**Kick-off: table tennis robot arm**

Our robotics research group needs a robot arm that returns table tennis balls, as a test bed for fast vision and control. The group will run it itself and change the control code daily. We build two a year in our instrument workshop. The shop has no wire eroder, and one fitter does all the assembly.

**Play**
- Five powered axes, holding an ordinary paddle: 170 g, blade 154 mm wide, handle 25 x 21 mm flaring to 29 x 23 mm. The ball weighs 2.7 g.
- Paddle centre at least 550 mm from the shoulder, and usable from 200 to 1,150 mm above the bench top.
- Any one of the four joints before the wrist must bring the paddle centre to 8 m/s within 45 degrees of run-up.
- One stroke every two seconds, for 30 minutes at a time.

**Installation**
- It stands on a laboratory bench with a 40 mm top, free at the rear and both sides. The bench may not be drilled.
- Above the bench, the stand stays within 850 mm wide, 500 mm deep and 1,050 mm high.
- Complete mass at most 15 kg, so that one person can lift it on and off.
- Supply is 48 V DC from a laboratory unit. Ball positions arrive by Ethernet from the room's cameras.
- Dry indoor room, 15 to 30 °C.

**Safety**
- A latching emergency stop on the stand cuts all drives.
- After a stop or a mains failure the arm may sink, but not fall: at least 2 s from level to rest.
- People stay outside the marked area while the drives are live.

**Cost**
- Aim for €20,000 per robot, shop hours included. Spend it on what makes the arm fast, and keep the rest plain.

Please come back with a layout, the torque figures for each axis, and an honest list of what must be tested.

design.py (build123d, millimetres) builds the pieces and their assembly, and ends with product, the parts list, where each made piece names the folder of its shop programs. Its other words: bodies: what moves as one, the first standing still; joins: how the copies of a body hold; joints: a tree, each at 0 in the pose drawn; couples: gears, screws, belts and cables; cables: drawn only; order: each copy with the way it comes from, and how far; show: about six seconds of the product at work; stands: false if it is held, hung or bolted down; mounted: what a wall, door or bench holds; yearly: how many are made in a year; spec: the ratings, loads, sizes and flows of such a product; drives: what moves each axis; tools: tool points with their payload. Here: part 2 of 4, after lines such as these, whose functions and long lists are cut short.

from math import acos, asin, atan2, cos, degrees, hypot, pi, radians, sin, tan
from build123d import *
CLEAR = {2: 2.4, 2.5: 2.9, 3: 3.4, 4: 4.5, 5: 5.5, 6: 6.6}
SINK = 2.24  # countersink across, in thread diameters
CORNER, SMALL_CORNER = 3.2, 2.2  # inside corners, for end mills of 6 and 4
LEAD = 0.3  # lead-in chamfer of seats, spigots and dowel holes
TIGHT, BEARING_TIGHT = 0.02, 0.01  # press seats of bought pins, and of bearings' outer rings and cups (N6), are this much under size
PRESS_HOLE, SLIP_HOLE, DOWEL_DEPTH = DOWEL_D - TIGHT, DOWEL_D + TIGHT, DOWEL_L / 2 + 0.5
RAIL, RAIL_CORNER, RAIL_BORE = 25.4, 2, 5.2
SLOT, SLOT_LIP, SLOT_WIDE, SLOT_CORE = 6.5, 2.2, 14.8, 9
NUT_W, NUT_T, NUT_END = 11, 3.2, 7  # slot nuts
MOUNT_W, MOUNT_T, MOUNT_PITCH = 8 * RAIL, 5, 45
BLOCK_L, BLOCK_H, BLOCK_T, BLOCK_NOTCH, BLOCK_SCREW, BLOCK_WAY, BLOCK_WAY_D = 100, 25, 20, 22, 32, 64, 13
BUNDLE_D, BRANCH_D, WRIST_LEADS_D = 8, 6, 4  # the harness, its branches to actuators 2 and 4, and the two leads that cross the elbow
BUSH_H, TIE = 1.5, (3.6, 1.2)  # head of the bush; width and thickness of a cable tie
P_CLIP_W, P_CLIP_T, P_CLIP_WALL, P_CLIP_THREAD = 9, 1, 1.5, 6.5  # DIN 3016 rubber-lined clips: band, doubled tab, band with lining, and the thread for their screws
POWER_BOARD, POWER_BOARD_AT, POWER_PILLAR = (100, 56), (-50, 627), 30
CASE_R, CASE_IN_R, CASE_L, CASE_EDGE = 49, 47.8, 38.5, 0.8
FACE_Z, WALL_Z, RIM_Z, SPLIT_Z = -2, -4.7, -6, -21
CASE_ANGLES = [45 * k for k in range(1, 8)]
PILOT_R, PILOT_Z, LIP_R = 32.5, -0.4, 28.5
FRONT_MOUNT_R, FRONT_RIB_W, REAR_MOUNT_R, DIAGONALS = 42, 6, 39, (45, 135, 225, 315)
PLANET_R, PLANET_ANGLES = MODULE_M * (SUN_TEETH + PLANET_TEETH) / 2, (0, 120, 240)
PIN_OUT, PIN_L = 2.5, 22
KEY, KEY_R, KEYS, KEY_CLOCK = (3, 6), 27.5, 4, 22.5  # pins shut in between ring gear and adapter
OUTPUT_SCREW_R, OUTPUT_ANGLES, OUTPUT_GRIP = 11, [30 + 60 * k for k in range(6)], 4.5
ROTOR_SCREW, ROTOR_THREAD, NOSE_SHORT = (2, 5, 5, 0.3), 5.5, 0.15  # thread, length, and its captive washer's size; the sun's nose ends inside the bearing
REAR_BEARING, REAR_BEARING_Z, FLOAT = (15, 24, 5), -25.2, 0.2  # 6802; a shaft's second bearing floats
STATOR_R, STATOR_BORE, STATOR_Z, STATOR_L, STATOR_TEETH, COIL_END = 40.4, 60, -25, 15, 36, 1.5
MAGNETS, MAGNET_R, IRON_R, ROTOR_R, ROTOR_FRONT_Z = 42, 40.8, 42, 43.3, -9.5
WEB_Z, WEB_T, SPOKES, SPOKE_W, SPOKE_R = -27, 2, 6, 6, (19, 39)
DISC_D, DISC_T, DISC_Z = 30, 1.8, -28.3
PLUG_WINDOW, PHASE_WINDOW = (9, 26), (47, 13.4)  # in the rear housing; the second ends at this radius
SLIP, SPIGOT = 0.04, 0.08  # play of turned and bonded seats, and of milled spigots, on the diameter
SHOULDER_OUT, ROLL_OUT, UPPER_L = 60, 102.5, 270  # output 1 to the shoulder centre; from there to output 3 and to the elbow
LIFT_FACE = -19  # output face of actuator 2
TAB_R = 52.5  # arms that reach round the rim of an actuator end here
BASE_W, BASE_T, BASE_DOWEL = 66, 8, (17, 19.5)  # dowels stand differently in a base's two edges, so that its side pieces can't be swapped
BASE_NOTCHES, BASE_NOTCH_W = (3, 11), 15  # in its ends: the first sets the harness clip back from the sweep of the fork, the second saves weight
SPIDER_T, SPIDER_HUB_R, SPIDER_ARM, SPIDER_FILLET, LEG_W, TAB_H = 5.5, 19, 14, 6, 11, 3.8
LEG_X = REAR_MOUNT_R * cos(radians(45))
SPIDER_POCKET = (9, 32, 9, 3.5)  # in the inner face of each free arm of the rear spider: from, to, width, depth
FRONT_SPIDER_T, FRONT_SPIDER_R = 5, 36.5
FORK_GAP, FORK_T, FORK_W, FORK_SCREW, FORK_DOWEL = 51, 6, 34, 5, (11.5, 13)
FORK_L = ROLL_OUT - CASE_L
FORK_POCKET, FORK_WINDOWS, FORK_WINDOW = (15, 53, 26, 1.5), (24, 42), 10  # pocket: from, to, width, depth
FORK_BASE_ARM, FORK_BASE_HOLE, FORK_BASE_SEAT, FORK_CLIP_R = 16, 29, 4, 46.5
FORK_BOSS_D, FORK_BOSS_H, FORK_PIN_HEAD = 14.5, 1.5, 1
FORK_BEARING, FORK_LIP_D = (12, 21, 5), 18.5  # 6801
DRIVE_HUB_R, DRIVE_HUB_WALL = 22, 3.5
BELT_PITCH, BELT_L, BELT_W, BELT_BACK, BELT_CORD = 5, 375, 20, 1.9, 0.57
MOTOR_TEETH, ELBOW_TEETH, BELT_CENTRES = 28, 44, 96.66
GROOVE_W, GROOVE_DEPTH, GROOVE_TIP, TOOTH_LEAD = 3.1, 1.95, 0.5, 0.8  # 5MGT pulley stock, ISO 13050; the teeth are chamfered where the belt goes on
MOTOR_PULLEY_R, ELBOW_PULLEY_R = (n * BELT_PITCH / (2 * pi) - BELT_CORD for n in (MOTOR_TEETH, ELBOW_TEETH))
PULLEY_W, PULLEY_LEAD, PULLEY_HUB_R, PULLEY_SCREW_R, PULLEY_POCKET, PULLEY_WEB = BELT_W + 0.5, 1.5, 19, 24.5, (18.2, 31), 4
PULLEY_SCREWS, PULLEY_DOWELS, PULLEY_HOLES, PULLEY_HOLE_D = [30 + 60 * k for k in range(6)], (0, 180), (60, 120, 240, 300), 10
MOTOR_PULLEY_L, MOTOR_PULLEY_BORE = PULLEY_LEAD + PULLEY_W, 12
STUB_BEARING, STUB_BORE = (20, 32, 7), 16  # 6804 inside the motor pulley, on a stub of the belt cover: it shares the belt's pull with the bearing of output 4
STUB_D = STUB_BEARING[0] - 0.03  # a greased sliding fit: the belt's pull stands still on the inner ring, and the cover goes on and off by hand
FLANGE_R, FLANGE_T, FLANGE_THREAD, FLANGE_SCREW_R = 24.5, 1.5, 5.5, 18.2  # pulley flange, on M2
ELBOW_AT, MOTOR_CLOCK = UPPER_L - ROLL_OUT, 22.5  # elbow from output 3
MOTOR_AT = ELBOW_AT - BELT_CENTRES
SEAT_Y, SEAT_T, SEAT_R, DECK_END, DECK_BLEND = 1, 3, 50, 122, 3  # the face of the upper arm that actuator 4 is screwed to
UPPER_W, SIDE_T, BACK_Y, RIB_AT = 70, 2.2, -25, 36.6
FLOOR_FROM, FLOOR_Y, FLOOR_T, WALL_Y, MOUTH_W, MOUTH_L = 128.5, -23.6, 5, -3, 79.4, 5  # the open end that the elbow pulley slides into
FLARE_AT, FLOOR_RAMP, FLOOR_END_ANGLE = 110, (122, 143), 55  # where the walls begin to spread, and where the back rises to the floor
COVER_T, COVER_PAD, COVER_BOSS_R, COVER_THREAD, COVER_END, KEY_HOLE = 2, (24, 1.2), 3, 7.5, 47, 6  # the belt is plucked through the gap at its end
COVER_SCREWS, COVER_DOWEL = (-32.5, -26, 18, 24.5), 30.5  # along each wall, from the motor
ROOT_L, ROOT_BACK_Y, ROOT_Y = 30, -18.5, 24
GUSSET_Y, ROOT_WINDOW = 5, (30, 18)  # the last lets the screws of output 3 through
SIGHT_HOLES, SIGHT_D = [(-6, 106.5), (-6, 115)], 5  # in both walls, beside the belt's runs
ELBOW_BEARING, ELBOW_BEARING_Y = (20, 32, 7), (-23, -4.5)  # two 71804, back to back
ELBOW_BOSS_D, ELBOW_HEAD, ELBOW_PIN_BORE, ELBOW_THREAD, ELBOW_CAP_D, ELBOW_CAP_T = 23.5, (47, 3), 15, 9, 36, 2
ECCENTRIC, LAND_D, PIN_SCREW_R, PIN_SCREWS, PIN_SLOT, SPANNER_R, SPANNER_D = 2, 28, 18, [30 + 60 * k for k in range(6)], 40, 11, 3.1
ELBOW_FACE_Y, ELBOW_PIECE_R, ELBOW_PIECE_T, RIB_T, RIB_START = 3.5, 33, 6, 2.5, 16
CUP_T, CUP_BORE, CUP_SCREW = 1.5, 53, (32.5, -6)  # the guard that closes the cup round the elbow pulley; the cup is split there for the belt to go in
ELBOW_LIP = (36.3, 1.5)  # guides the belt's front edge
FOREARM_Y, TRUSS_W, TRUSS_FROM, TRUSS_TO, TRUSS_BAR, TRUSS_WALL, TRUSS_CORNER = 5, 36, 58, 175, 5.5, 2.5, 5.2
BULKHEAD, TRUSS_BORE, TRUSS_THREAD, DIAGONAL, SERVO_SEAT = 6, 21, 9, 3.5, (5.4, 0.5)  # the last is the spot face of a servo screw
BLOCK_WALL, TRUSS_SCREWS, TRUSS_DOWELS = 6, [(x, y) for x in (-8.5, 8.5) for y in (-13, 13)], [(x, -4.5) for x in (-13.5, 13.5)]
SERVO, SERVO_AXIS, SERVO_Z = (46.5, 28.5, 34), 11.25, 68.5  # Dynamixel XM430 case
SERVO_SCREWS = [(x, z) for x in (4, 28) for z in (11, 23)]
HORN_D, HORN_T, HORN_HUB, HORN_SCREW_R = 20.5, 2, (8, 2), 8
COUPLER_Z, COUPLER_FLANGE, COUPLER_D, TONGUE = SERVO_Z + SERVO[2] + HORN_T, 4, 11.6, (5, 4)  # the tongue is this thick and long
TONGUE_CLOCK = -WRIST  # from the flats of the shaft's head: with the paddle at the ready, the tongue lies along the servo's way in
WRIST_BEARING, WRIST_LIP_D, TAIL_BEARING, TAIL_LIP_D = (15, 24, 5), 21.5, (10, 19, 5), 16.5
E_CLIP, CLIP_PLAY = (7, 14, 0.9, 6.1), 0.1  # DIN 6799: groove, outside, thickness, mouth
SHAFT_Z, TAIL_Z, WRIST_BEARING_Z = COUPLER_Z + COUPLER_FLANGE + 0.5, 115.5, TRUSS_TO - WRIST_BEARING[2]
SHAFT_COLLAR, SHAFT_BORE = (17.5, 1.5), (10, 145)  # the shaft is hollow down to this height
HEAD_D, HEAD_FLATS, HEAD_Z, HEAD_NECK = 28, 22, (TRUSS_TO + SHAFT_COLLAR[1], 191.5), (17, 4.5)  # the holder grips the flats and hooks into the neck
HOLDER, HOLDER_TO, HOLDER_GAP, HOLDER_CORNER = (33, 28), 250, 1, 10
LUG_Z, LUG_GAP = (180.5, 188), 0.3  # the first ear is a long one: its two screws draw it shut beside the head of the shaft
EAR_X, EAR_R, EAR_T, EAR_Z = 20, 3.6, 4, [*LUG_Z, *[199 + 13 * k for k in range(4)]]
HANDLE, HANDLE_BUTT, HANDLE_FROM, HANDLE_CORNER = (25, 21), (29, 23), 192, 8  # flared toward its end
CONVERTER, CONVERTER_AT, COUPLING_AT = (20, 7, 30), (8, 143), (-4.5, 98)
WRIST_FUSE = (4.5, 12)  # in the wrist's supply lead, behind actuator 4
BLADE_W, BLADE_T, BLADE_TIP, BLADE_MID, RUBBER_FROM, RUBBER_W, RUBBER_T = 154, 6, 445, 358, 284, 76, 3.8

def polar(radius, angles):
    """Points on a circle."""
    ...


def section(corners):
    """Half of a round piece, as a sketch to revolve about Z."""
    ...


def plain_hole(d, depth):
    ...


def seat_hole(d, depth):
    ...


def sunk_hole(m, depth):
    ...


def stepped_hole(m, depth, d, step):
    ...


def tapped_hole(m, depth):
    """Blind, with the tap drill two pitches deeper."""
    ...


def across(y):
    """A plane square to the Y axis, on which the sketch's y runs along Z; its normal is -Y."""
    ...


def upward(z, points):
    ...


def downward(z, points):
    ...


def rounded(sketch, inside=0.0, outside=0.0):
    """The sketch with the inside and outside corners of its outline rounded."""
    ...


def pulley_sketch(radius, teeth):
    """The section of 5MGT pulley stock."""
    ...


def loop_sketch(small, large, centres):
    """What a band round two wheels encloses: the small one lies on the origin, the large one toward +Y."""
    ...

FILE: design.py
# ======================================================================== Arm links


def output_holes(part_top, clock=0):
    """Cutters for an actuator's output in a piece that lies on z = 0: three pins, and six screws with a grip of OUTPUT_GRIP."""
    pins = [Location((x, y, 0), (180, 0, 0)) * seat_hole(SLIP_HOLE, PIN_OUT + 0.5) for x, y in polar(PLANET_R, [a + clock for a in PLANET_ANGLES])]
    screw = stepped_hole(4, part_top, 8, part_top - OUTPUT_GRIP) if part_top > OUTPUT_GRIP else plain_hole(CLEAR[4], part_top)
    return pins + [Pos(x, y, part_top) * screw for x, y in polar(OUTPUT_SCREW_R, [a + clock for a in OUTPUT_ANGLES])]


BASE_EDGES = (LIFT_FACE - FACE_Z, LIFT_FACE + CASE_L)  # the two faces of actuator 2
BASE_CLIP = (BASE_NOTCHES[0] - BASE_W / 2, sum(BASE_EDGES) / 2, P_CLIP_W / 2)


def edge_planes(edges, height):
    """The two edges of a base that its side pieces are screwed to; Z points outward."""
    return [Plane((0, y, height), (1, 0, 0), (0, side, 0)) for y, side in zip(edges, (-1, 1))]


def make_shoulder_base():
    with BuildPart() as part:
        with BuildSketch():
            with Locations((0, sum(BASE_EDGES) / 2)):
                RectangleRounded(BASE_W, BASE_EDGES[1] - BASE_EDGES[0], 1)
                for turn, depth in zip((180, 0), BASE_NOTCHES):
                    with PolarLocations(BASE_W / 2 - depth, 1, turn):
                        RectangleRounded(BASE_W, BASE_NOTCH_W, SMALL_CORNER, align=(Align.MIN, Align.CENTER), mode=Mode.SUBTRACT)
        extrude(amount=BASE_T)
        with Locations(Plane(BASE_CLIP, z_dir=(-1, 0, 0))):
            add(tapped_hole(4, P_CLIP_THREAD), mode=Mode.SUBTRACT)
        add(output_holes(BASE_T, 90), mode=Mode.SUBTRACT)
        for edge, dowel in zip(edge_planes(BASE_EDGES, BASE_T / 2), BASE_DOWEL):
            with Locations(*[edge * Pos(side * LEG_X, 0) for side in (-1, 1)]):
                add(tapped_hole(4, 8.5), mode=Mode.SUBTRACT)
            with Locations(*[edge * Pos(side * dowel, 0) for side in (-1, 1)]):
                add(seat_hole(PRESS_HOLE, DOWEL_DEPTH), mode=Mode.SUBTRACT)
    return part.part


SPIDER_FOOT = BASE_T / 2 - SHOULDER_OUT


def spider_sketch(hub, screws):
    """A hub with two free arms, and two that go on as legs to a bar on the shoulder base."""
    with BuildSketch() as outline:
        with PolarLocations(0, 2, 45, 180):
            Rectangle(2 * TAB_R, SPIDER_ARM, align=(Align.MIN, Align.CENTER))
        Circle(TAB_R, mode=Mode.INTERSECT)
        Circle(hub)
        with PolarLocations(0, 2, 225, 180):
            Rectangle(screws, SPIDER_ARM, align=(Align.MIN, Align.CENTER))
        with Locations(*polar(screws, DIAGONALS[2:])):
            Circle(SPIDER_ARM / 2)
        with Locations((0, -LEG_X)):
            Rectangle(BASE_W, SHOULDER_OUT - LEG_X, align=(Align.CENTER, Align.MAX))
        with Locations((0, -hub / 2)):
            Rectangle(2 * SPIDER_ARM, LEG_X, align=(Align.CENTER, Align.MAX))
    with BuildSketch() as window:
        top, side, bottom = -max(hub, 21), BASE_W / 2 - LEG_W, BASE_T - SHOULDER_OUT
        corners = [(side, bottom), (side, top - side + 16), (16, top), (-16, top), (-side, top - side + 16), (-side, bottom)]
        Polygon(*corners, align=None)
        fillet(window.vertices(), CORNER)
    with BuildSketch() as spider:
        add(rounded(outline.sketch, SPIDER_FILLET, 1))
        add(window.sketch, mode=Mode.SUBTRACT)
        with Locations(*[(side * LEG_X, SPIDER_FOOT) for side in (-1, 1)]):
            Circle(CLEAR[4] / 2, mode=Mode.SUBTRACT)
    return spider.sketch


def tabs(outline, angles, z, height):
    """The ends of a piece's arms, raised over the rim of an actuator."""
    with BuildPart() as part:
        with BuildSketch(Plane.XY.offset(z)):
            with Locations(*polar(TAB_R, angles)):
                Circle(SPIDER_ARM)
            add(outline, mode=Mode.INTERSECT)
            Circle(CASE_R + 0.05, mode=Mode.SUBTRACT)
        extrude(amount=height)
    return part.part


FRONT_DOWELS, REAR_DOWELS = ([(side * x, SPIDER_FOOT) for side in (-1, 1)] for x in BASE_DOWEL)


def make_rear_spider():
    outline, top = spider_sketch(SPIDER_HUB_R, REAR_MOUNT_R), SPIDER_T + FORK_BOSS_H
    start, end, width, depth = SPIDER_POCKET
    with BuildPart() as part:
        extrude(outline, SPIDER_T)
        add(tabs(outline, DIAGONALS[:2], 0, -TAB_H))
        with BuildSketch(), PolarLocations((start + end) / 2, 2, DIAGONALS[0], 180):
            SlotOverall(end - start, width)
        extrude(amount=depth, mode=Mode.SUBTRACT)
        Cylinder(FORK_BOSS_D / 2, top, align=(Align.CENTER, Align.CENTER, Align.MIN))
        with downward(top, [(0, 0)]):
            add(seat_hole(FORK_BEARING[0], FORK_BOSS_H), mode=Mode.SUBTRACT)
            add(plain_hole(4, top), mode=Mode.SUBTRACT)  # tapped M4
        with downward(SPIDER_T, polar(REAR_MOUNT_R, DIAGONALS)):
            add(sunk_hole(4, SPIDER_T), mode=Mode.SUBTRACT)
        with upward(0, REAR_DOWELS):
            add(seat_hole(SLIP_HOLE, SPIDER_T), mode=Mode.SUBTRACT)
    return part.part


def make_front_spider():
    with BuildPart() as part:
        extrude(spider_sketch(FRONT_SPIDER_R, FRONT_MOUNT_R), FRONT_SPIDER_T)
        with upward(0, [(0, 0)]):
            add(seat_hole(2 * PILOT_R + 0.1, FRONT_SPIDER_T), mode=Mode.SUBTRACT)
        with downward(FRONT_SPIDER_T, polar(FRONT_MOUNT_R, DIAGONALS)):
            add(sunk_hole(3, FRONT_SPIDER_T), mode=Mode.SUBTRACT)
        with upward(0, FRONT_DOWELS):
            add(seat_hole(SLIP_HOLE, FRONT_SPIDER_T), mode=Mode.SUBTRACT)
    return part.part


FORK_SCREWS, DRIVE_DOWELS, IDLER_DOWELS = ([(side * x, FORK_L - BASE_T / 2) for side in (-1, 1)] for x in (FORK_SCREW, *FORK_DOWEL))
DRIVE_BOSS = FORK_GAP / 2 + LIFT_FACE


def fork_arm(radius, floor, start, dowels):
    """An arm of the fork, FORK_T thick from floor, round about its pivot, with a pocket in each face from start on, and one or two windows."""
    _, end, width, depth = FORK_POCKET
    with BuildPart() as part:
        with BuildSketch(Plane.XY.offset(floor)):
            Circle(radius)
            Polygon((radius, 0), (FORK_W / 2, FORK_L), (-FORK_W / 2, FORK_L), (-radius, 0), align=None)
            with Locations(*FORK_SCREWS):
                Circle(CLEAR[4] / 2, mode=Mode.SUBTRACT)
            with Locations(*[(0, y) for y in FORK_WINDOWS if y - FORK_WINDOW / 2 > start]):
                RectangleRounded(FORK_WINDOW, FORK_WINDOW, SMALL_CORNER, mode=Mode.SUBTRACT)
        extrude(amount=FORK_T)
        with BuildSketch(Plane.XY.offset(floor + FORK_T), Plane.XY.offset(floor + depth)):
            with Locations((0, (start + end) / 2)):
                RectangleRounded(width, end - start, CORNER)
        extrude(amount=-depth, mode=Mode.SUBTRACT)
        with upward(floor, dowels):
            add(seat_hole(SLIP_HOLE, FORK_T), mode=Mode.SUBTRACT)
    return part.part


def make_idler_arm():
    with BuildPart() as part:
        add(fork_arm(FORK_W / 2, 0, FORK_POCKET[0], IDLER_DOWELS))
        with downward(FORK_T, [(0, 0)]):
            add(seat_hole(FORK_BEARING[1] - BEARING_TIGHT, FORK_BEARING[2]), mode=Mode.SUBTRACT)
        Hole(FORK_LIP_D / 2)
    return part.part


def make_drive_arm():
    with BuildPart() as part:
        add(fork_arm(DRIVE_HUB_R, DRIVE_BOSS, DRIVE_HUB_R + 4, DRIVE_DOWELS))
        Cylinder(DRIVE_HUB_R, DRIVE_BOSS, align=(Align.CENTER, Align.CENTER, Align.MIN))
        with downward(DRIVE_BOSS + FORK_T, [(0, 0)]):
            add(plain_hole(2 * (DRIVE_HUB_R - DRIVE_HUB_WALL), DRIVE_BOSS + FORK_T - OUTPUT_GRIP), mode=Mode.SUBTRACT)
        add(output_holes(OUTPUT_GRIP, 90), mode=Mode.SUBTRACT)
    return part.part


def make_fork_base():
    with BuildSketch() as outline:
        with PolarLocations(0, 4, 45):
            Rectangle(2 * TAB_R, FORK_BASE_ARM, align=(Align.MIN, Align.CENTER))
        Circle(TAB_R, mode=Mode.INTERSECT)
        Rectangle(FORK_GAP, FORK_GAP)
        with PolarLocations(FORK_GAP / 2, 2, 90):  # the arms lie here
            RectangleRounded(20, FORK_W + 6, SMALL_CORNER, align=(Align.MIN, Align.CENTER), mode=Mode.SUBTRACT)
        with PolarLocations(20.5, 2):  # plugs of actuator 3
            RectangleRounded(20, PLUG_WINDOW[1] + 2, SMALL_CORNER, align=(Align.MIN, Align.CENTER), mode=Mode.SUBTRACT)
        Circle(FORK_BASE_HOLE / 2, mode=Mode.SUBTRACT)
    with BuildPart() as part:
        extrude(outline.sketch, BASE_T)
        add(tabs(outline.sketch, DIAGONALS, BASE_T, TAB_H))
        with upward(0, polar(REAR_MOUNT_R, DIAGONALS)):
            add(stepped_hole(4, BASE_T, 8, BASE_T - FORK_BASE_SEAT), mode=Mode.SUBTRACT)
        with upward(0, polar(FORK_CLIP_R, DIAGONALS[2:3])):  # tapped M4
            add(plain_hole(4, BASE_T), mode=Mode.SUBTRACT)
        for edge, dowels in zip(edge_planes((-FORK_GAP / 2, FORK_GAP / 2), BASE_T / 2), (DRIVE_DOWELS, IDLER_DOWELS)):
            with Locations(*[edge * Pos(x, 0) for x, _ in FORK_SCREWS]):
                add(tapped_hole(4, 8), mode=Mode.SUBTRACT)
            with Locations(*[edge * Pos(x, 0) for x, _ in dowels]):
                add(seat_hole(PRESS_HOLE, DOWEL_DEPTH), mode=Mode.SUBTRACT)
    return part.part


FORK_PIN_L = FORK_BEARING[2] + FORK_BOSS_H - 0.2
FORK_PIN = [(SINK * 2, FORK_PIN_HEAD), (FORK_BOSS_D / 2, FORK_PIN_HEAD, LEAD), (FORK_BOSS_D / 2, 0), (FORK_BEARING[0] / 2, 0), (FORK_BEARING[0] / 2, -FORK_PIN_L, LEAD),
            (CLEAR[4] / 2, -FORK_PIN_L), (CLEAR[4] / 2, FORK_PIN_HEAD - SINK * 2 + CLEAR[4] / 2)]


def make_fork_pin():
    with BuildPart() as part:
        revolve(section(FORK_PIN), Axis.Z)
    return part.part


COVER_X, PILOT_BORE = UPPER_W / 2 - COVER_BOSS_R, 2 * PILOT_R + SLIP
COVER_HOLES = [(side * COVER_X, y) for y in COVER_SCREWS for side in (-1, 1)] + [(0, RIB_AT + SIDE_T / 2 - COVER_BOSS_R - LEAD - MOTOR_AT)]
COVER_DOWELS, MOTOR_HOLES = [(side * COVER_X, COVER_DOWEL) for side in (-1, 1)], polar(FRONT_MOUNT_R, [a - MOTOR_CLOCK for a in CASE_ANGLES])
CUP_SCREWS = [(side * CUP_SCREW[0], CUP_SCREW[1]) for side in (-1, 1)]
KEY_WAYS, ELBOW_PIN_Y = polar(OUTPUT_SCREW_R, OUTPUT_ANGLES[3:]), FLOOR_Y - FLOOR_T
GUSSET_SLOPE, RIB_SLOPE = [(GUSSET_Y, ROOT_L), (ROOT_Y, 2 * OUTPUT_GRIP)], [(ELBOW_FACE_Y, RIB_START), (FOREARM_Y + TRUSS_W / 2, TRUSS_FROM - BLOCK_WALL - 2)]
BACK_SLOPE, FLOOR_SLOPE = [(ROOT_BACK_Y, 2 * OUTPUT_GRIP), (BACK_Y, ROOT_L)], list(zip((BACK_Y, ELBOW_PIN_Y), FLOOR_RAMP))


def ribbed_wall(side_view, width, rib, floor, low, high):
    """A wall across a link with a rib at each side: its outline in y and z, hollowed above y = floor from z = low to high."""
    with BuildPart() as part:
        with BuildSketch(Plane.YZ):
            Polygon(*side_view, align=None)
        extrude(amount=width / 2, both=True)
        with BuildSketch(across(floor)):
            with Locations((0, (low + high) / 2)):
                RectangleRounded(width - 2 * rib, high - low, CORNER)
        extrude(amount=-width, mode=Mode.SUBTRACT)
    return part.part


def channel_sketch(inside, start, end):
    """The upper arm seen along the elbow's axis, or the room between its walls; y runs from output 3 to the elbow. Beyond the motor the walls follow the belt, and are thick where the deck ends."""
    half, neck, mouth = UPPER_W / 2 - inside * SIDE_T, MOTOR_AT + COVER_SCREWS[2], MOUTH_W / 2 - inside * SIDE_T
    knee = [(half, neck), (COVER_X - COVER_BOSS_R, neck), (COVER_X - COVER_BOSS_R, MOTOR_AT + COVER_DOWEL)] if inside else [(half, FLARE_AT)]
    side = [(half, 0), *knee, (mouth, ELBOW_AT - MOUTH_L), (mouth, UPPER_L)]
    with BuildSketch() as channel:
        Polygon(*side, *[(-x, y) for x, y in side[::-1]], align=None)
        with Locations((0, start)):
            Rectangle(UPPER_L, end - start, align=(Align.CENTER, Align.MIN), mode=Mode.INTERSECT)
    return channel.sketch

def make_upper_arm():
    """A channel round the belt, with a deck for actuator 4. The cover makes a box of it; beyond the deck, a floor carries the elbow pin."""
    under, motor, land = SEAT_Y - SEAT_T, Pos(0, MOTOR_AT), Pos(ECCENTRIC, ELBOW_AT)
    with BuildSketch() as outline:
        add(channel_sketch(False, 0, ELBOW_AT))
        with Locations(land):
            Circle(ELBOW_HEAD[0] / 2)
        tips = [(ECCENTRIC + x, ELBOW_AT + y) for x, y in polar(ELBOW_HEAD[0] / 2, (FLOOR_END_ANGLE, 180 - FLOOR_END_ANGLE))]
        Polygon((MOUTH_W / 2, ELBOW_AT), *tips, (-MOUTH_W / 2, ELBOW_AT), align=None)
    with BuildSketch() as deck:
        add(channel_sketch(False, 0, DECK_END))
        with Locations(motor):
            Circle(SEAT_R)
    with BuildPart() as part:
        extrude(across(SEAT_Y) * outline.sketch, SEAT_Y - ELBOW_PIN_Y, dir=(0, -1, 0))
        with BuildSketch(Plane.YZ):  # the back falls toward the root; the walls fall under the elbow piece
            Polygon((ELBOW_PIN_Y, 0), (ROOT_BACK_Y, 0), *BACK_SLOPE, *FLOOR_SLOPE, align=None)
            with Locations((FLOOR_Y, ELBOW_AT)):
                Rectangle(UPPER_W, UPPER_W, align=(Align.MIN, Align.MIN))
            with Locations((WALL_Y, DECK_END)):
                RectangleRounded(4 * DECK_BLEND, UPPER_L, DECK_BLEND, align=(Align.MIN, Align.MIN))
        extrude(amount=MOUTH_W, both=True, mode=Mode.SUBTRACT)
        extrude(across(SEAT_Y) * rounded(deck.sketch, CORNER + 1), SEAT_T, dir=(0, -1, 0))
        for start, end in ((OUTPUT_GRIP, RIB_AT - SIDE_T / 2), (RIB_AT + SIDE_T / 2, FLOOR_FROM)):
            with BuildSketch(mode=Mode.PRIVATE) as room:
                add(channel_sketch(True, start, end))
                with Locations(motor), Locations(*COVER_HOLES, *COVER_DOWELS):
                    Circle(COVER_BOSS_R, mode=Mode.SUBTRACT)
            extrude(across(under) * rounded(room.sketch, 0, CORNER), under - ELBOW_PIN_Y, dir=(0, -1, 0), mode=Mode.SUBTRACT)
        extrude(across(SEAT_Y) * rounded(channel_sketch(True, DECK_END, UPPER_L), 0, CORNER), SEAT_Y - FLOOR_Y, dir=(0, -1, 0), mode=Mode.SUBTRACT)
        add(ribbed_wall([(SEAT_Y, 0), (ROOT_Y, 0), *GUSSET_SLOPE[::-1], (SEAT_Y, ROOT_L)], UPPER_W, SIDE_T, SEAT_Y, OUTPUT_GRIP, ROOT_L + 2 * CORNER))  # flange for output 3
        with BuildSketch(across(SEAT_Y)):
            with Locations(motor), Locations(*MOTOR_HOLES):
                Circle(CLEAR[3] / 2)
            with Locations((0, OUTPUT_GRIP)):
                RectangleRounded(*ROOT_WINDOW, CORNER, align=(Align.CENTER, Align.MIN))
        extrude(amount=SEAT_T, mode=Mode.SUBTRACT)
        with Locations(across(SEAT_Y) * motor * Rot(180, 0, 0)):
            add(seat_hole(PILOT_BORE, SEAT_T), mode=Mode.SUBTRACT)
        with Locations(across(BACK_Y) * motor):
            with Locations(*COVER_HOLES):
                add(tapped_hole(3, COVER_THREAD), mode=Mode.SUBTRACT)
            with Locations(*COVER_DOWELS):
                add(seat_hole(KEY[0] - TIGHT, KEY[1] - COVER_T + 0.5), mode=Mode.SUBTRACT)
        with Locations(across(ELBOW_PIN_Y) * land):
            add(seat_hole(LAND_D, FLOOR_T), mode=Mode.SUBTRACT)
            with Locations(*polar(PIN_SCREW_R, PIN_SCREWS), *[(x - ECCENTRIC, y) for x, y in CUP_SCREWS]):  # tapped M3
                add(plain_hole(3, FLOOR_T), mode=Mode.SUBTRACT)
        add(output_holes(OUTPUT_GRIP), mode=Mode.SUBTRACT)
        with downward(MOTOR_AT, KEY_WAYS):
            add(plain_hole(CLEAR[4], MOTOR_AT - ROOT_L), mode=Mode.SUBTRACT)
        with Locations(*[Plane((0, y, z), z_dir=(1, 0, 0)) for y, z in SIGHT_HOLES]):
            Hole(SIGHT_D / 2)
    return part.part


STUB_SEAT_Z = MOTOR_PULLEY_L - STUB_BEARING[2]
STUB_END_Z, COVER_TOP = STUB_SEAT_Z + BACK_Y - SEAT_Y - FACE_Z, COVER_T + COVER_PAD[1]
STUB_SHOULDER_Z = STUB_END_Z + STUB_BEARING[2] + FLOAT
STUB = [(0, COVER_TOP), (COVER_PAD[0], COVER_TOP), (COVER_PAD[0], 0), (ELBOW_BOSS_D / 2, 0), (ELBOW_BOSS_D / 2, STUB_SHOULDER_Z), (STUB_D / 2, STUB_SHOULDER_Z),
        (STUB_D / 2, STUB_END_Z, 0.5), (0, STUB_END_Z)]


def make_belt_cover():
    """It makes a shut box of the upper arm. Its stub carries the motor pulley's outer bearing, and it is on its dowels before the belt is tensioned."""
    with BuildPart() as part:
        with BuildSketch():
            with Locations((0, COVER_END)):
                RectangleRounded(UPPER_W, COVER_END + MOTOR_AT - ROOT_L, CORNER, align=(Align.CENTER, Align.MAX))
            with Locations(*COVER_HOLES):
                Circle(CLEAR[3] / 2, mode=Mode.SUBTRACT)
            with Locations(*MOTOR_HOLES[1:3]):  # the motor's screws are tightened once the stub has centred it
                Circle(KEY_HOLE / 2, mode=Mode.SUBTRACT)
            with Locations(*MOTOR_HOLES[-2:]):
                SlotCenterPoint((0, -KEY_HOLE), (0, 0), KEY_HOLE, mode=Mode.SUBTRACT)
        extrude(amount=COVER_T)
        revolve(section(STUB), Axis.Z)
        with upward(STUB_END_Z, [(0, 0)]):
            add(plain_hole(STUB_BORE, COVER_T - STUB_END_Z), mode=Mode.SUBTRACT)
        with upward(0, COVER_DOWELS):
            add(seat_hole(KEY[0] + TIGHT, COVER_T), mode=Mode.SUBTRACT)
    return part.part


def make_elbow_guard():
    """z = 0 is the back of the upper arm's floor."""
    radius = MOUTH_W / 2
    with BuildPart() as part:
        with BuildSketch():
            Circle(radius)
            Circle(CUP_BORE / 2, mode=Mode.SUBTRACT)
            with Locations((0, 2 * CUP_SCREW[1])):
                Rectangle(2 * MOUTH_W, MOUTH_W, align=(Align.CENTER, Align.MAX), mode=Mode.SUBTRACT)
            with Locations(*CUP_SCREWS):
                Circle(CLEAR[3] / 2, mode=Mode.SUBTRACT)
        extrude(amount=CUP_T)
        fillet([edge for edge in part.edges().filter_by(GeomType.CIRCLE).group_by(Axis.Z)[-1] if edge.radius > CUP_BORE / 2 + 1], CUP_T - LEAD)
        with BuildSketch():
            Circle(radius)
            Circle(radius - CUP_T, mode=Mode.SUBTRACT)
            with Locations((0, CUP_T)):
                Rectangle(2 * MOUTH_W, MOUTH_W, align=(Align.CENTER, Align.MAX), mode=Mode.SUBTRACT)
        extrude(amount=ELBOW_PIN_Y - WALL_Y)
    return part.part


STUB_SEAT_R, STUB_LIP_R = (STUB_BEARING[1] - BEARING_TIGHT) / 2, 15
MOTOR_PULLEY = [(MOTOR_PULLEY_BORE / 2, 0), (MOTOR_PULLEY_R + LEAD, 0), (MOTOR_PULLEY_R + LEAD, MOTOR_PULLEY_L, TOOTH_LEAD + LEAD), (STUB_SEAT_R, MOTOR_PULLEY_L, LEAD), (STUB_SEAT_R, STUB_SEAT_Z),
                (STUB_LIP_R, STUB_SEAT_Z), (STUB_LIP_R, OUTPUT_GRIP), (MOTOR_PULLEY_BORE / 2, OUTPUT_GRIP)]


def make_motor_pulley():
    with BuildPart() as part:
        extrude(pulley_sketch(MOTOR_PULLEY_R, MOTOR_TEETH), MOTOR_PULLEY_L, dir=(0, 0, 1))
        revolve(section(MOTOR_PULLEY), Axis.Z, mode=Mode.INTERSECT)
        add(output_holes(OUTPUT_GRIP), mode=Mode.SUBTRACT)
        with downward(MOTOR_PULLEY_L, polar(FLANGE_SCREW_R, DIAGONALS)):
            add(tapped_hole(2, FLANGE_THREAD), mode=Mode.SUBTRACT)
    return part.part


def make_pulley_flange():
    """It keeps the bearing in the motor pulley and guides one edge of the belt; the elbow piece guides the other."""
    with BuildPart() as part:
        Cylinder(FLANGE_R, FLANGE_T, align=(Align.CENTER, Align.CENTER, Align.MIN))
        Hole(STUB_LIP_R)
        with downward(FLANGE_T, polar(FLANGE_SCREW_R, DIAGONALS)):
            add(sunk_hole(2, FLANGE_T), mode=Mode.SUBTRACT)
    return part.part


PULLEY_L = ELBOW_BEARING_Y[1] - ELBOW_BEARING_Y[0] + ELBOW_BEARING[2]
ELBOW_SEAT_R, ELBOW_SHOULDER_R = (ELBOW_BEARING[1] - BEARING_TIGHT) / 2, 15
ELBOW_PULLEY = [(ELBOW_SEAT_R, 0, LEAD), (ELBOW_PULLEY_R + LEAD, 0, TOOTH_LEAD + LEAD), (ELBOW_PULLEY_R + LEAD, PULLEY_W), (PULLEY_HUB_R - SPIGOT / 2, PULLEY_W),
                (PULLEY_HUB_R - SPIGOT / 2, PULLEY_L, LEAD), (ELBOW_SEAT_R, PULLEY_L, LEAD),
                (ELBOW_SEAT_R, PULLEY_L - ELBOW_BEARING[2]), (ELBOW_SHOULDER_R, PULLEY_L - ELBOW_BEARING[2]), (ELBOW_SHOULDER_R, ELBOW_BEARING[2]), (ELBOW_SEAT_R, ELBOW_BEARING[2])]


def make_elbow_pulley():
    with BuildPart() as part:
        extrude(pulley_sketch(ELBOW_PULLEY_R, ELBOW_TEETH), PULLEY_L, dir=(0, 0, 1))
        revolve(section(ELBOW_PULLEY), Axis.Z, mode=Mode.INTERSECT)
        with BuildSketch():
            Circle(PULLEY_POCKET[1])
            Circle(PULLEY_POCKET[0], mode=Mode.SUBTRACT)
        extrude(amount=PULLEY_W - PULLEY_WEB, mode=Mode.SUBTRACT)
        for d, angles in ((CLEAR[3], PULLEY_SCREWS), (PULLEY_HOLE_D, PULLEY_HOLES)):
            with downward(PULLEY_W, polar(PULLEY_SCREW_R, angles)):
                add(plain_hole(d, PULLEY_WEB), mode=Mode.SUBTRACT)
        with downward(PULLEY_W, polar(PULLEY_SCREW_R, PULLEY_DOWELS)):
            add(seat_hole(PRESS_HOLE, PULLEY_WEB), mode=Mode.SUBTRACT)
    return part.part


ELBOW_PIN_L, LAND_L, PIN_SHOULDER = ELBOW_BEARING_Y[1] + ELBOW_BEARING[2] - 1.2 - ELBOW_PIN_Y, FLOOR_T - LEAD, ELBOW_BEARING_Y[0] - ELBOW_PIN_Y
PIN_HEAD = [(ELBOW_PIN_BORE / 2, -ELBOW_HEAD[1], LEAD), (ELBOW_HEAD[0] / 2, -ELBOW_HEAD[1], LEAD), (ELBOW_HEAD[0] / 2, 0)]
PIN_JOURNAL = [(ELBOW_BOSS_D / 2, LAND_L), (ELBOW_BOSS_D / 2, PIN_SHOULDER), (ELBOW_BEARING[0] / 2, PIN_SHOULDER), (ELBOW_BEARING[0] / 2, ELBOW_PIN_L, 0.5),
               (2.5, ELBOW_PIN_L), (2.5, ELBOW_PIN_L - ELBOW_THREAD), (ELBOW_PIN_BORE / 2, ELBOW_PIN_L - ELBOW_THREAD)]
SPANNER_HOLES = [(-ECCENTRIC, side * SPANNER_R) for side in (-1, 1)]


def make_elbow_pin():  # tapped M5
    with BuildPart() as part:
        revolve(section([*PIN_HEAD, (ELBOW_BOSS_D / 2, 0), *PIN_JOURNAL]), Axis.Z)
        with BuildSketch():
            with Locations((-ECCENTRIC, 0)):
                Circle((LAND_D - SPIGOT) / 2)
            Circle(ELBOW_PIN_BORE / 2, mode=Mode.SUBTRACT)
        extrude(amount=LAND_L)
        with BuildSketch():
            for angle in PIN_SCREWS:
                SlotArc(CenterArc((-ECCENTRIC, 0), PIN_SCREW_R, angle - PIN_SLOT / 2, PIN_SLOT), CLEAR[3] - 0.2)
            with Locations(*SPANNER_HOLES):
                Circle(SPANNER_D / 2)
        extrude(amount=-ELBOW_HEAD[1], mode=Mode.SUBTRACT)
    return part.part


ELBOW_CAP = [(SINK * 2.5, ELBOW_CAP_T), (ELBOW_CAP_D / 2, ELBOW_CAP_T, LEAD), (ELBOW_CAP_D / 2, 0.5), (ELBOW_BOSS_D / 2, 0.5), (ELBOW_BOSS_D / 2, 0), ((ELBOW_BEARING[0] - SLIP) / 2, 0),
             ((ELBOW_BEARING[0] - SLIP) / 2, -1, LEAD), (CLEAR[5] / 2, -1), (CLEAR[5] / 2, ELBOW_CAP_T - SINK * 2.5 + CLEAR[5] / 2)]


def make_elbow_cap():
    with BuildPart() as part:
        revolve(section(ELBOW_CAP), Axis.Z)
    return part.part


SPACER_L, SPACER_COLLAR = PULLEY_L - 2 * ELBOW_BEARING[2], (ELBOW_SHOULDER_R - 0.2, 5, 6.5)  # the collar keeps it in line for the pin: radius, from, to
SPACER = [(ELBOW_BEARING[0] / 2 + SLIP, 0, LEAD), (ELBOW_BOSS_D / 2, 0), (ELBOW_BOSS_D / 2, SPACER_COLLAR[1]), SPACER_COLLAR[:2], SPACER_COLLAR[::2], (ELBOW_BOSS_D / 2, SPACER_COLLAR[2]),
          (ELBOW_BOSS_D / 2, SPACER_L), (ELBOW_BEARING[0] / 2 + SLIP, SPACER_L, LEAD)]


def make_bearing_spacer():
    """Its faces are ground to the measured length of the pulley's shoulder, within 0.003, so that the matched bearings get the light preload they are sold with."""
    with BuildPart() as part:
        revolve(section(SPACER), Axis.Z)
    return part.part


FOREARM_CLIP = (0, FOREARM_Y + TRUSS_W / 2, TRUSS_FROM - BLOCK_WALL / 2)


def make_elbow_piece():
    half, wall, back = TRUSS_W / 2, TRUSS_FROM - BLOCK_WALL, ELBOW_FACE_Y - ELBOW_PIECE_T
    with BuildPart() as part:
        with BuildSketch(across(ELBOW_FACE_Y)):
            Circle(ELBOW_PIECE_R)
            side = [*polar(ELBOW_PIECE_R, [17]), (half, TRUSS_FROM)]
            Polygon(*side, *[(-x, y) for x, y in side[::-1]], align=None)
        extrude(amount=ELBOW_PIECE_T)
        with Locations(across(back)):
            Cylinder(*ELBOW_LIP, align=(Align.CENTER, Align.CENTER, Align.MAX))
        with BuildSketch(across(FOREARM_Y + half)) as block:  # the truss stands on this; its rounded corners pass the upper arm
            with Locations((0, wall)):
                Rectangle(TRUSS_W, BLOCK_WALL, align=(Align.CENTER, Align.MIN))
            fillet(block.vertices().group_by(Axis.Y)[0], BLOCK_WALL - 2)
        extrude(amount=TRUSS_W)
        add(ribbed_wall([*RIB_SLOPE, (FOREARM_Y + half, TRUSS_FROM), (ELBOW_FACE_Y, TRUSS_FROM)], TRUSS_W, RIB_T, ELBOW_FACE_Y, RIB_START - 2 * CORNER, wall))
        with Locations(across(back)):
            add(seat_hole(2 * PULLEY_HUB_R, ELBOW_PIECE_T), mode=Mode.SUBTRACT)
            with Locations(*polar(PULLEY_SCREW_R, PULLEY_SCREWS)):  # tapped M3
                add(plain_hole(3, ELBOW_PIECE_T), mode=Mode.SUBTRACT)
            with Locations(*polar(PULLEY_SCREW_R, PULLEY_DOWELS)):
                add(seat_hole(SLIP_HOLE, ELBOW_PIECE_T), mode=Mode.SUBTRACT)
        with downward(TRUSS_FROM, [(x, FOREARM_Y + y) for x, y in TRUSS_SCREWS]):
            add(plain_hole(CLEAR[4], BLOCK_WALL), mode=Mode.SUBTRACT)
        with downward(TRUSS_FROM, [(x, FOREARM_Y + y) for x, y in TRUSS_DOWELS]):
            add(seat_hole(PRESS_HOLE, DOWEL_DEPTH), mode=Mode.SUBTRACT)
        with Locations(Plane(FOREARM_CLIP, z_dir=(0, 1, 0))):
            add(tapped_hole(3, P_CLIP_THREAD), mode=Mode.SUBTRACT)
    return part.part


BAR_X, CHEEK_X, SERVO_GAP = TRUSS_W / 2 - TRUSS_BAR, SERVO_SCREWS[-1][0] + 5, SERVO[1] + 0.2
BAYS = [(TRUSS_FROM + BULKHEAD, TAIL_Z), (TAIL_Z + BULKHEAD, TRUSS_TO - BULKHEAD)]


def braced_bay(sill=0):
    """The two windows that a diagonal leaves in a wall of the outer bay."""
    start, end = BAYS[1][0] + sill, BAYS[1][1] - sill
    with BuildSketch() as windows:
        with Locations((0, (start + end) / 2)):
            Rectangle(2 * BAR_X, end - start)
            Rectangle(UPPER_L, DIAGONAL, rotation=-degrees(atan2(end - start, 2 * BAR_X)), mode=Mode.SUBTRACT)
        fillet(windows.vertices(), SMALL_CORNER)
    return windows.sketch


def make_forearm_truss():
    """A channel that is open toward the servo's side, with three bulkheads, and with windows between its four bars."""
    half, (start, end), servo_end = TRUSS_W / 2, BAYS[0], SERVO_Z + SERVO[2]
    with BuildSketch() as side:
        with Locations((0, TRUSS_FROM)):
            Rectangle(TRUSS_W, TRUSS_TO - TRUSS_FROM, align=(Align.CENTER, Align.MIN))
        Polygon((half, SERVO_Z), (CHEEK_X, SERVO_Z + 7), (CHEEK_X, servo_end - 7), (half, servo_end), align=None)  # cheek beside the servo
    with BuildSketch() as windows:
        add(braced_bay())
        for x0, x1, z0, z1 in ((-BAR_X, 0, start, COUPLING_AT[1] - 5), (-BAR_X, BAR_X, servo_end, end), (half, half + 5, SERVO_Z + 7, servo_end - 7)):
            with Locations((x0, z0)):
                RectangleRounded(x1 - x0, z1 - z0, SMALL_CORNER, align=(Align.MIN, Align.MIN))
    with BuildPart() as part:
        extrude(across(half) * rounded(side.sketch, 6), TRUSS_W, dir=(0, -1, 0))
        extrude(across(half) * windows.sketch, TRUSS_W, dir=(0, -1, 0), mode=Mode.SUBTRACT)
        with BuildSketch(Plane.YZ.offset(TRUSS_WALL - half)):
            for (z0, z1), width in zip(BAYS, (SERVO_GAP, TRUSS_W - 2 * TRUSS_WALL)):
                with Locations((0, (z0 + z1) / 2)):
                    RectangleRounded(width, z1 - z0, TRUSS_CORNER)
        extrude(amount=2 * TRUSS_W, mode=Mode.SUBTRACT)
        with BuildSketch(Plane.YZ.offset(-half)):
            add(braced_bay(1))
            with Locations((0, (start + end) / 2)):
                RectangleRounded(2 * BAR_X, end - start - 2, TRUSS_CORNER)
        extrude(amount=TRUSS_WALL, mode=Mode.SUBTRACT)
        with Locations(*[Plane((x, side * half, SERVO_Z + z), z_dir=(0, side, 0)) for x, z in SERVO_SCREWS for side in (-1, 1)]):
            add(stepped_hole(2.5, TRUSS_BAR, *SERVO_SEAT), mode=Mode.SUBTRACT)
        for end_of, z, bearing, lip in ((downward, TRUSS_TO, WRIST_BEARING, WRIST_LIP_D), (upward, TAIL_Z, TAIL_BEARING, TAIL_LIP_D)):
            with end_of(z, [(0, 0)]):
                add(seat_hole(bearing[1] - BEARING_TIGHT, bearing[2]), mode=Mode.SUBTRACT)
                add(plain_hole(lip, BULKHEAD), mode=Mode.SUBTRACT)
        with upward(TRUSS_FROM, [(0, 0)]):  # lets the tail bearing and its tools through
            add(plain_hole(TRUSS_BORE, BULKHEAD + 1), mode=Mode.SUBTRACT)
        with upward(TRUSS_FROM, TRUSS_SCREWS):  # tapped M4
            add(tapped_hole(4, TRUSS_THREAD), mode=Mode.SUBTRACT)
        with upward(TRUSS_FROM, TRUSS_DOWELS):
            add(seat_hole(SLIP_HOLE, BULKHEAD), mode=Mode.SUBTRACT)
    return part.part


COUPLER_L, RECESS = COUPLER_FLANGE + TONGUE[1], (HORN_HUB[0] + 0.1, HORN_HUB[1] + 0.3)
HORN_COUPLER = [(RECESS[0] / 2, 0, LEAD), (HORN_D / 2, 0), (HORN_D / 2, COUPLER_FLANGE), (COUPLER_D / 2, COUPLER_FLANGE), (COUPLER_D / 2, COUPLER_L, LEAD), (0, COUPLER_L), (0, RECESS[1]), (RECESS[0] / 2, RECESS[1])]


def make_horn_coupler():
    """Its slot hands the servo's torque to the wrist shaft, and none of the paddle's weight to the servo."""
    with BuildPart() as part:
        revolve(section(HORN_COUPLER), Axis.Z)
        with Locations((0, 0, COUPLER_FLANGE)):
            Box(HORN_D, TONGUE[0] + SLIP, TONGUE[1], align=(Align.CENTER, Align.CENTER, Align.MIN), mode=Mode.SUBTRACT)
        with downward(COUPLER_FLANGE, polar(HORN_SCREW_R, DIAGONALS)):
            add(plain_hole(CLEAR[2], COUPLER_FLANGE), mode=Mode.SUBTRACT)
    return part.part


E_CLIP_Z, NECK_Z = TAIL_Z - CLIP_PLAY - E_CLIP[2], [(sum(HEAD_Z) + side * HEAD_NECK[1]) / 2 for side in (-1, 1)]
SHAFT_GROOVES = [(E_CLIP[0], E_CLIP_Z - 0.05, E_CLIP_Z + E_CLIP[2]), (HEAD_NECK[0], *NECK_Z)]  # diameter, from, to
WRIST_SHAFT = [(0, SHAFT_Z), (TAIL_BEARING[0] / 2, SHAFT_Z, 0.5), (TAIL_BEARING[0] / 2, BAYS[1][0]), (WRIST_BEARING[0] / 2, WRIST_BEARING_Z - 1), (WRIST_BEARING[0] / 2, TRUSS_TO), (SHAFT_COLLAR[0] / 2, TRUSS_TO),
               (SHAFT_COLLAR[0] / 2, HEAD_Z[0]), (HEAD_D / 2, HEAD_Z[0], LEAD), (HEAD_D / 2, HEAD_Z[1], LEAD), (SHAFT_BORE[0] / 2, HEAD_Z[1]), (SHAFT_BORE[0] / 2, SHAFT_BORE[1]), (0, SHAFT_BORE[1])]


def make_wrist_shaft():
    with BuildPart() as part:
        revolve(section(WRIST_SHAFT), Axis.Z)
        for d, start, end in SHAFT_GROOVES:
            revolve(section([(d / 2, start), (HEAD_D, start), (HEAD_D, end), (d / 2, end)]), Axis.Z, mode=Mode.SUBTRACT)
        for flats, z, length, clock in ((TONGUE[0], SHAFT_Z, TONGUE[1], TONGUE_CLOCK), (HEAD_FLATS, HEAD_Z[0], HEAD_Z[1] - HEAD_Z[0], 0)):
            with Locations(*[Rot(0, 0, clock) * Pos(0, side * (flats + HEAD_D) / 2, z) for side in (-1, 1)]):
                Box(HEAD_D, HEAD_D, length, align=(Align.CENTER, Align.CENTER, Align.MIN), mode=Mode.SUBTRACT)
    return part.part


def handle():
    with BuildPart() as part:
        for z, size in ((HANDLE_FROM, HANDLE_BUTT), (HOLDER_TO, HANDLE)):
            with BuildSketch(Plane.XY.offset(z)):
                RectangleRounded(*size, HANDLE_CORNER)
        loft()
    return part.part


def make_holder_half():
    """Two of these are drawn shut on the paddle's handle and on the head of the wrist shaft."""
    with BuildPart() as part:
        with BuildSketch(Plane.XY.offset(HEAD_Z[0])):
            RectangleRounded(*HOLDER, HOLDER_CORNER)
        extrude(amount=HOLDER_TO - HEAD_Z[0])
        chamfer(part.edges().group_by(Axis.Z)[0], 1)
        with BuildSketch(across(HOLDER_GAP / 2 + EAR_T)):
            with Locations(*[(0, z) for z in EAR_Z]):
                SlotCenterToCenter(2 * EAR_X, 2 * EAR_R)
            with Locations((0, sum(LUG_Z) / 2)):
                Rectangle(2 * (EAR_X + EAR_R), LUG_Z[1] - LUG_Z[0])
            with Locations(*[(x, z) for x in (-EAR_X, EAR_X) for z in EAR_Z]):
                Circle(CLEAR[3] / 2, mode=Mode.SUBTRACT)
        extrude(amount=EAR_T + HOLDER_GAP)
        add(handle(), mode=Mode.SUBTRACT)
        for start, end in ((HEAD_Z[0], NECK_Z[0]), (NECK_Z[1], HANDLE_FROM)):  # a rib stays between the two seats
            with BuildSketch(Plane.XY.offset(start)):
                Circle(HEAD_D / 2)
                Rectangle(HEAD_D, HEAD_FLATS, mode=Mode.INTERSECT)
            extrude(amount=end - start, mode=Mode.SUBTRACT)
        with upward(HEAD_Z[0], [(0, 0)]):
            add(plain_hole(HEAD_NECK[0] + 0.4, HANDLE_FROM - HEAD_Z[0]), mode=Mode.SUBTRACT)
        split(bisect_by=across(LUG_GAP / 2), keep=Keep.BOTTOM)
        with Locations((0, 0, HANDLE_FROM + 1)):
            Box(2 * HOLDER[0], HOLDER_GAP, HOLDER_TO, align=(Align.CENTER, Align.CENTER, Align.MIN), mode=Mode.SUBTRACT)
    return part.part


# ======================================================================== Bought parts

CAP_HEAD = {2: (3.8, 2, 1.5), 2.5: (4.5, 2.5, 2), 3: (5.5, 3, 2.5), 4: (7, 4, 3), 6: (10, 6, 5)}  # ISO 4762: across, high, key
BUTTON_HEAD = {2.5: (4.7, 1.4, 1.5), 3: (5.7, 1.65, 2), 4: (7.6, 2.2, 2.5), 5: (9.5, 2.75, 3), 6: (10.5, 3.3, 4)}  # ISO 7380
SUNK_KEY = {2: 1.3, 3: 2, 4: 2.5, 5: 3}  # ISO 10642


def screw(m, length, head, key):
    top = head[-1][1]
    with BuildPart() as part:
        revolve(section([(0, -length), (m / 2, -length, 0.1 * m), *head, (0, top)]), Axis.Z)
        with BuildSketch(Plane.XY.offset(top)):
            RegularPolygon(key / 2, 6, major_radius=False)
        extrude(amount=-0.4 * m, mode=Mode.SUBTRACT)
    return part.part


def make_cap_screw(m, length):
    across_head, high, key = CAP_HEAD[m]
    return screw(m, length, [(m / 2, 0), (across_head / 2, 0), (across_head / 2, 0.9 * high), (across_head / 2 - 0.1 * high, high)], key)


def make_button_screw(m, length):
    across_head, high, key = BUTTON_HEAD[m]
    return screw(m, length, [(m / 2, 0), *[(across_head * r, high * z) for r, z in ((0.5, 0), (0.5, 0.15), (0.4, 0.62), (0.23, 1))]], key)


def make_sunk_screw(m, length):
    return screw(m, length, [(m / 2, -(SINK - 1) * m / 2), (SINK * m / 2, 0)], SUNK_KEY[m])


def make_rotor_screw():
    """z = 0 is the underside of its captive washer."""
    m, length, washer_d, washer_t = ROTOR_SCREW
    with BuildPart() as part:
        Cylinder(washer_d / 2, washer_t, align=(Align.CENTER, Align.CENTER, Align.MIN))
        with Locations((0, 0, washer_t)):
            add(make_cap_screw(m, length))
    return part.part


def make_e_clip():
    groove, outside, thick, mouth = E_CLIP
    with BuildPart() as part:
        with BuildSketch():
            Circle(outside / 2)
            Circle(groove / 2, mode=Mode.SUBTRACT)
            Rectangle(outside, mouth, align=(Align.MIN, Align.CENTER), mode=Mode.SUBTRACT)
        extrude(amount=thick)
    return part.part


def make_dowel(d, length):
    with BuildPart() as part:
        revolve(section([(0, 0), (d / 2, 0, d / 10), (d / 2, length, d / 10), (0, length)]), Axis.Z)
    return part.part


def make_sleeve(bore, outside, length):
    with BuildPart() as part:
        Cylinder(outside / 2, length, align=(Align.CENTER, Align.CENTER, Align.MIN))
        Hole(bore / 2)
    return part.part


def make_rings(bore, outside, width, land=None):
    """The inner and the outer ring of a bearing."""
    land = land or bore + 0.32 * (outside - bore)
    with BuildPart() as outer:
        revolve(section([(land / 2 + 0.05, 0), (outside / 2, 0, 0.3), (outside / 2, width, 0.3), (land / 2 + 0.05, width)]), Axis.Z)
    with BuildPart() as inner:
        revolve(section([(bore / 2, 0, 0.2), (land / 2, 0), (land / 2, width), (bore / 2, width, 0.2)]), Axis.Z)
    return inner.part, outer.part


def make_insert(m, length):
    with BuildPart() as part:
        Cylinder((m + 1) / 2, length, align=(Align.CENTER, Align.CENTER, Align.MAX))
        Hole(m / 2)
    return part.part


def make_nut():
    with BuildPart() as part:
        with BuildSketch():
            RegularPolygon(2.75, 6, major_radius=False, rotation=30)
            Circle(1.5, mode=Mode.SUBTRACT)
        extrude(amount=2.4)
    return part.part


def nut_holes(count):
    return [(k - (count - 1) / 2) * RAIL for k in range(count)]


def make_slot_nut(count):
    """z = 0 is the face of the profile."""
    with BuildPart() as part:
        with BuildSketch(Plane.XY.offset(-SLOT_LIP)):
            Rectangle((count - 1) * RAIL + 2 * NUT_END, NUT_W)
            with Locations(*[(x, 0) for x in nut_holes(count)]):
                Circle(3, mode=Mode.SUBTRACT)
        extrude(amount=-NUT_T)
    return part.part


def make_pillar():
    with BuildPart() as part:
        with BuildSketch():
            RegularPolygon(2.75, 6, major_radius=False)
        extrude(amount=POWER_PILLAR)
        Cylinder(1.5, 4.5, align=(Align.CENTER, Align.CENTER, Align.MAX))
        with downward(POWER_PILLAR, [(0, 0)]):
            add(plain_hole(3, 8), mode=Mode.SUBTRACT)
    return part.part


TOOTH_W, YOKE_R, SHOE_R, COIL_W = 2.8, 32.3, 39.4, 5.4


def make_stator_core():
    with BuildPart() as part:
        with BuildSketch(Plane.XY.offset(STATOR_Z)):
            with PolarLocations(YOKE_R - 1, STATOR_TEETH):
                Rectangle(SHOE_R - YOKE_R + 1, TOOTH_W, align=(Align.MIN, Align.CENTER))
            with PolarLocations(SHOE_R, STATOR_TEETH):
                Rectangle(2, COIL_W, align=(Align.MIN, Align.CENTER))
            Circle(STATOR_R, mode=Mode.INTERSECT)
            Circle(YOKE_R)
            Circle(STATOR_BORE / 2, mode=Mode.SUBTRACT)
        extrude(amount=STATOR_L)
    return part.part


def make_winding():
    with BuildPart() as coil:
        with BuildSketch(Plane.YZ.offset(YOKE_R + 0.3)):
            with Locations((0, STATOR_Z + STATOR_L / 2)):
                RectangleRounded(COIL_W, STATOR_L + 2 * COIL_END, 1.5)
                Rectangle(TOOTH_W, STATOR_L, mode=Mode.SUBTRACT)
        extrude(amount=SHOE_R - YOKE_R - 0.5)
    with BuildPart() as part:
        with BuildSketch(Plane.XY.offset(STATOR_Z + STATOR_L + 0.5)):  # the wires that link the coils
            Circle(YOKE_R + 1.5)
            Circle(YOKE_R + 0.6, mode=Mode.SUBTRACT)
        extrude(amount=0.6)
        with PolarLocations(0, STATOR_TEETH):
            add(coil.part)
    return part.part

def make_magnet_ring():
    with BuildPart() as part:
        back = WEB_Z - WEB_T
        revolve(section([(IRON_R, ROTOR_FRONT_Z), (ROTOR_R, ROTOR_FRONT_Z), (ROTOR_R, back), (IRON_R, back), (IRON_R, WEB_Z), (MAGNET_R, WEB_Z), (MAGNET_R, STATOR_Z), (IRON_R, STATOR_Z)]), Axis.Z)
        with BuildSketch(Plane.XY.offset(STATOR_Z)):
            with PolarLocations(MAGNET_R, MAGNETS):
                Rectangle(IRON_R - MAGNET_R + 0.3, 5, align=(Align.MIN, Align.CENTER))
        extrude(amount=STATOR_L)
    return part.part


def make_code_disc():
    with BuildPart() as part:
        Cylinder(DISC_D / 2, DISC_T, align=(Align.CENTER, Align.CENTER, Align.MIN))
    return part.part


def make_lamp():
    with BuildPart() as part:
        Cylinder(2.4, 4.5, align=(Align.CENTER, Align.CENTER, Align.MIN))
        fillet(part.edges().sort_by(Axis.Z)[-1], 2)
    return part.part


def make_cable_bush():
    """It is slit, and goes onto the leads once their plugs are through the plate."""
    bore, shank, flange = BRANCH_D / 2, BLOCK_WAY_D / 2, BLOCK_WAY_D / 2 + 1
    with BuildPart() as part:
        revolve(section([(bore, BUSH_H), (flange, BUSH_H, 0.6), (flange, 0), (shank, 0), (shank, -MOUNT_T - 1, LEAD), (bore, -MOUNT_T - 1)]), Axis.Z)
        Box(BLOCK_WAY_D, 0.4, 4 * MOUNT_T, align=(Align.MIN, Align.CENTER, Align.CENTER), mode=Mode.SUBTRACT)
    return part.part


def make_tie(bundle):
    width, thick = TIE
    with BuildPart() as part:
        with BuildSketch():
            Circle(bundle / 2 + thick)
            with Locations((bundle / 2 + 2 * thick, 0)):  # its lock
                Rectangle(3 * thick, 4 * thick)
            Circle(bundle / 2, mode=Mode.SUBTRACT)
        extrude(amount=width / 2, both=True)
    return part.part


def p_clip_eye(bundle):
    """The middle of a P-clip's loop, from its screw and above its seat."""
    radius = bundle / 2 + P_CLIP_WALL
    return P_CLIP_W / 2 + radius, radius


def make_p_clip(bundle, m):
    reach, radius = p_clip_eye(bundle)
    with BuildPart() as part:
        with BuildSketch():
            Circle(P_CLIP_W / 2)
            Rectangle(reach, P_CLIP_W, align=(Align.MIN, Align.CENTER))
            Circle(CLEAR[m] / 2, mode=Mode.SUBTRACT)
        extrude(amount=P_CLIP_T)
        with BuildSketch(Plane.XZ), Locations((reach, radius)):
            Circle(radius)
            Circle(bundle / 2, mode=Mode.SUBTRACT)
        extrude(amount=P_CLIP_W / 2, both=True)
    return part.part


XT30, XT60, MR30, JST = (5.2, 10.2, 10.7, 6.5), (8.2, 15.8, 15.5, 8), (5.2, 12, 10.7, 6.5), (4.5, 9.9, 6, 2.5)  # sockets: sizes, and how far the plug stands out


def connector_sketch(size, wall):
    """One side is bevelled, so that the plug goes in one way only."""
    with BuildSketch() as outline:
        Rectangle(size[0] - 2 * wall, size[1] - 2 * wall)
        chamfer(outline.vertices().group_by(Axis.Y)[0], size[0] / 5)
    return outline.sketch


def make_socket(size):
    with BuildPart() as part:
        extrude(connector_sketch(size, 0), size[2])
        extrude(Plane.XY.offset(size[2] / 2) * connector_sketch(size, 0.6), size[2], mode=Mode.SUBTRACT)
    return part.part


def make_plug(size):
    with BuildPart() as part:
        extrude(Plane.XY.offset(size[2] / 2) * connector_sketch(size, 0.6), size[2] / 2)
        extrude(Plane.XY.offset(size[2]) * connector_sketch(size, 0), size[3])
    return part.part


def make_coupling(size):
    """A plug and a socket in a lead, put together."""
    with BuildPart() as part:
        extrude(connector_sketch(size, 0), size[2], both=True)
    return part.part


def make_belt():
    """It lies about the motor pulley and the elbow pulley."""
    with BuildPart() as part:
        with BuildSketch():
            for more, mode in ((BELT_BACK, Mode.ADD), (0, Mode.SUBTRACT)):
                add(loop_sketch(MOTOR_PULLEY_R + more, ELBOW_PULLEY_R + more, BELT_CENTRES), mode=mode)
        extrude(amount=BELT_W, dir=(0, 0, 1))
    return part.part


def make_servo_case():
    with BuildPart() as part:
        with BuildSketch():
            with Locations((-SERVO_AXIS, 0)):
                RectangleRounded(*SERVO[:2], 3, align=(Align.MIN, Align.CENTER))
        extrude(amount=SERVO[2])
        with Locations(*[Plane((x, side * SERVO[1] / 2, z), z_dir=(0, side, 0)) for x, z in SERVO_SCREWS for side in (-1, 1)]):
            add(plain_hole(2.5, 4), mode=Mode.SUBTRACT)
        with downward(SERVO[2], [(0, 0)]):
            add(plain_hole(HORN_D + 0.1, 3), mode=Mode.SUBTRACT)
    return part.part


def make_servo_horn():
    with BuildPart() as part:
        revolve(section([(0, -3), (HORN_D / 2, -3), (HORN_D / 2, HORN_T), (HORN_HUB[0] / 2, HORN_T), (HORN_HUB[0] / 2, HORN_T + HORN_HUB[1]), (0, HORN_T + HORN_HUB[1])]), Axis.Z)
        with downward(HORN_T, polar(HORN_SCREW_R, DIAGONALS)):
            add(plain_hole(2, 3.5), mode=Mode.SUBTRACT)
    return part.part


def make_converter():
    with BuildPart() as part:
        Box(*CONVERTER)
        fillet(part.edges().filter_by(Axis.Y), 1.5)
    return part.part


def make_wrist_fuse():
    with BuildPart() as part:
        Cylinder(WRIST_FUSE[0] / 2, WRIST_FUSE[1])
        chamfer(part.edges().filter_by(GeomType.CIRCLE), 1)
    return part.part


def rubber_sketch():
    with BuildSketch() as outline:
        with BuildLine():
            EllipticalCenterArc((0, BLADE_MID), BLADE_W / 2, BLADE_TIP - BLADE_MID, start_angle=0, arc_size=90)
            TangentArc((BLADE_W / 2, BLADE_MID), (RUBBER_W / 2, RUBBER_FROM), tangent=(0, -1))
            mirror(about=Plane.YZ)
            Line((-RUBBER_W / 2, RUBBER_FROM), (RUBBER_W / 2, RUBBER_FROM))
        make_face()
    return outline.sketch


def make_blade():
    neck = HOLDER_TO
    with BuildPart() as part:
        with BuildSketch(across(0)):
            add(rubber_sketch())
            with BuildLine():
                for side in (-1, 1):
                    ThreePointArc((side * HANDLE[0] / 2, neck), (side * 22, neck + 20), (side * RUBBER_W / 2, RUBBER_FROM))
                Line((-HANDLE[0] / 2, neck), (HANDLE[0] / 2, neck))
                Line((-RUBBER_W / 2, RUBBER_FROM), (RUBBER_W / 2, RUBBER_FROM))
            make_face()
        extrude(amount=BLADE_T / 2, both=True)
        add(handle())
        with BuildSketch(Plane.XY.offset(neck)):  # the grip runs out toward the rubbers
            RectangleRounded(HANDLE[0] - 1, HANDLE[1], HANDLE_CORNER)
        with BuildSketch(Plane.XY.offset(neck + 22)):
            RectangleRounded(HANDLE[0] - 5, BLADE_T - 1, 2)
        loft()
    return part.part


def make_rubber():
    with BuildPart() as part:
        extrude(across(0) * rubber_sketch(), RUBBER_T)
    return part.part
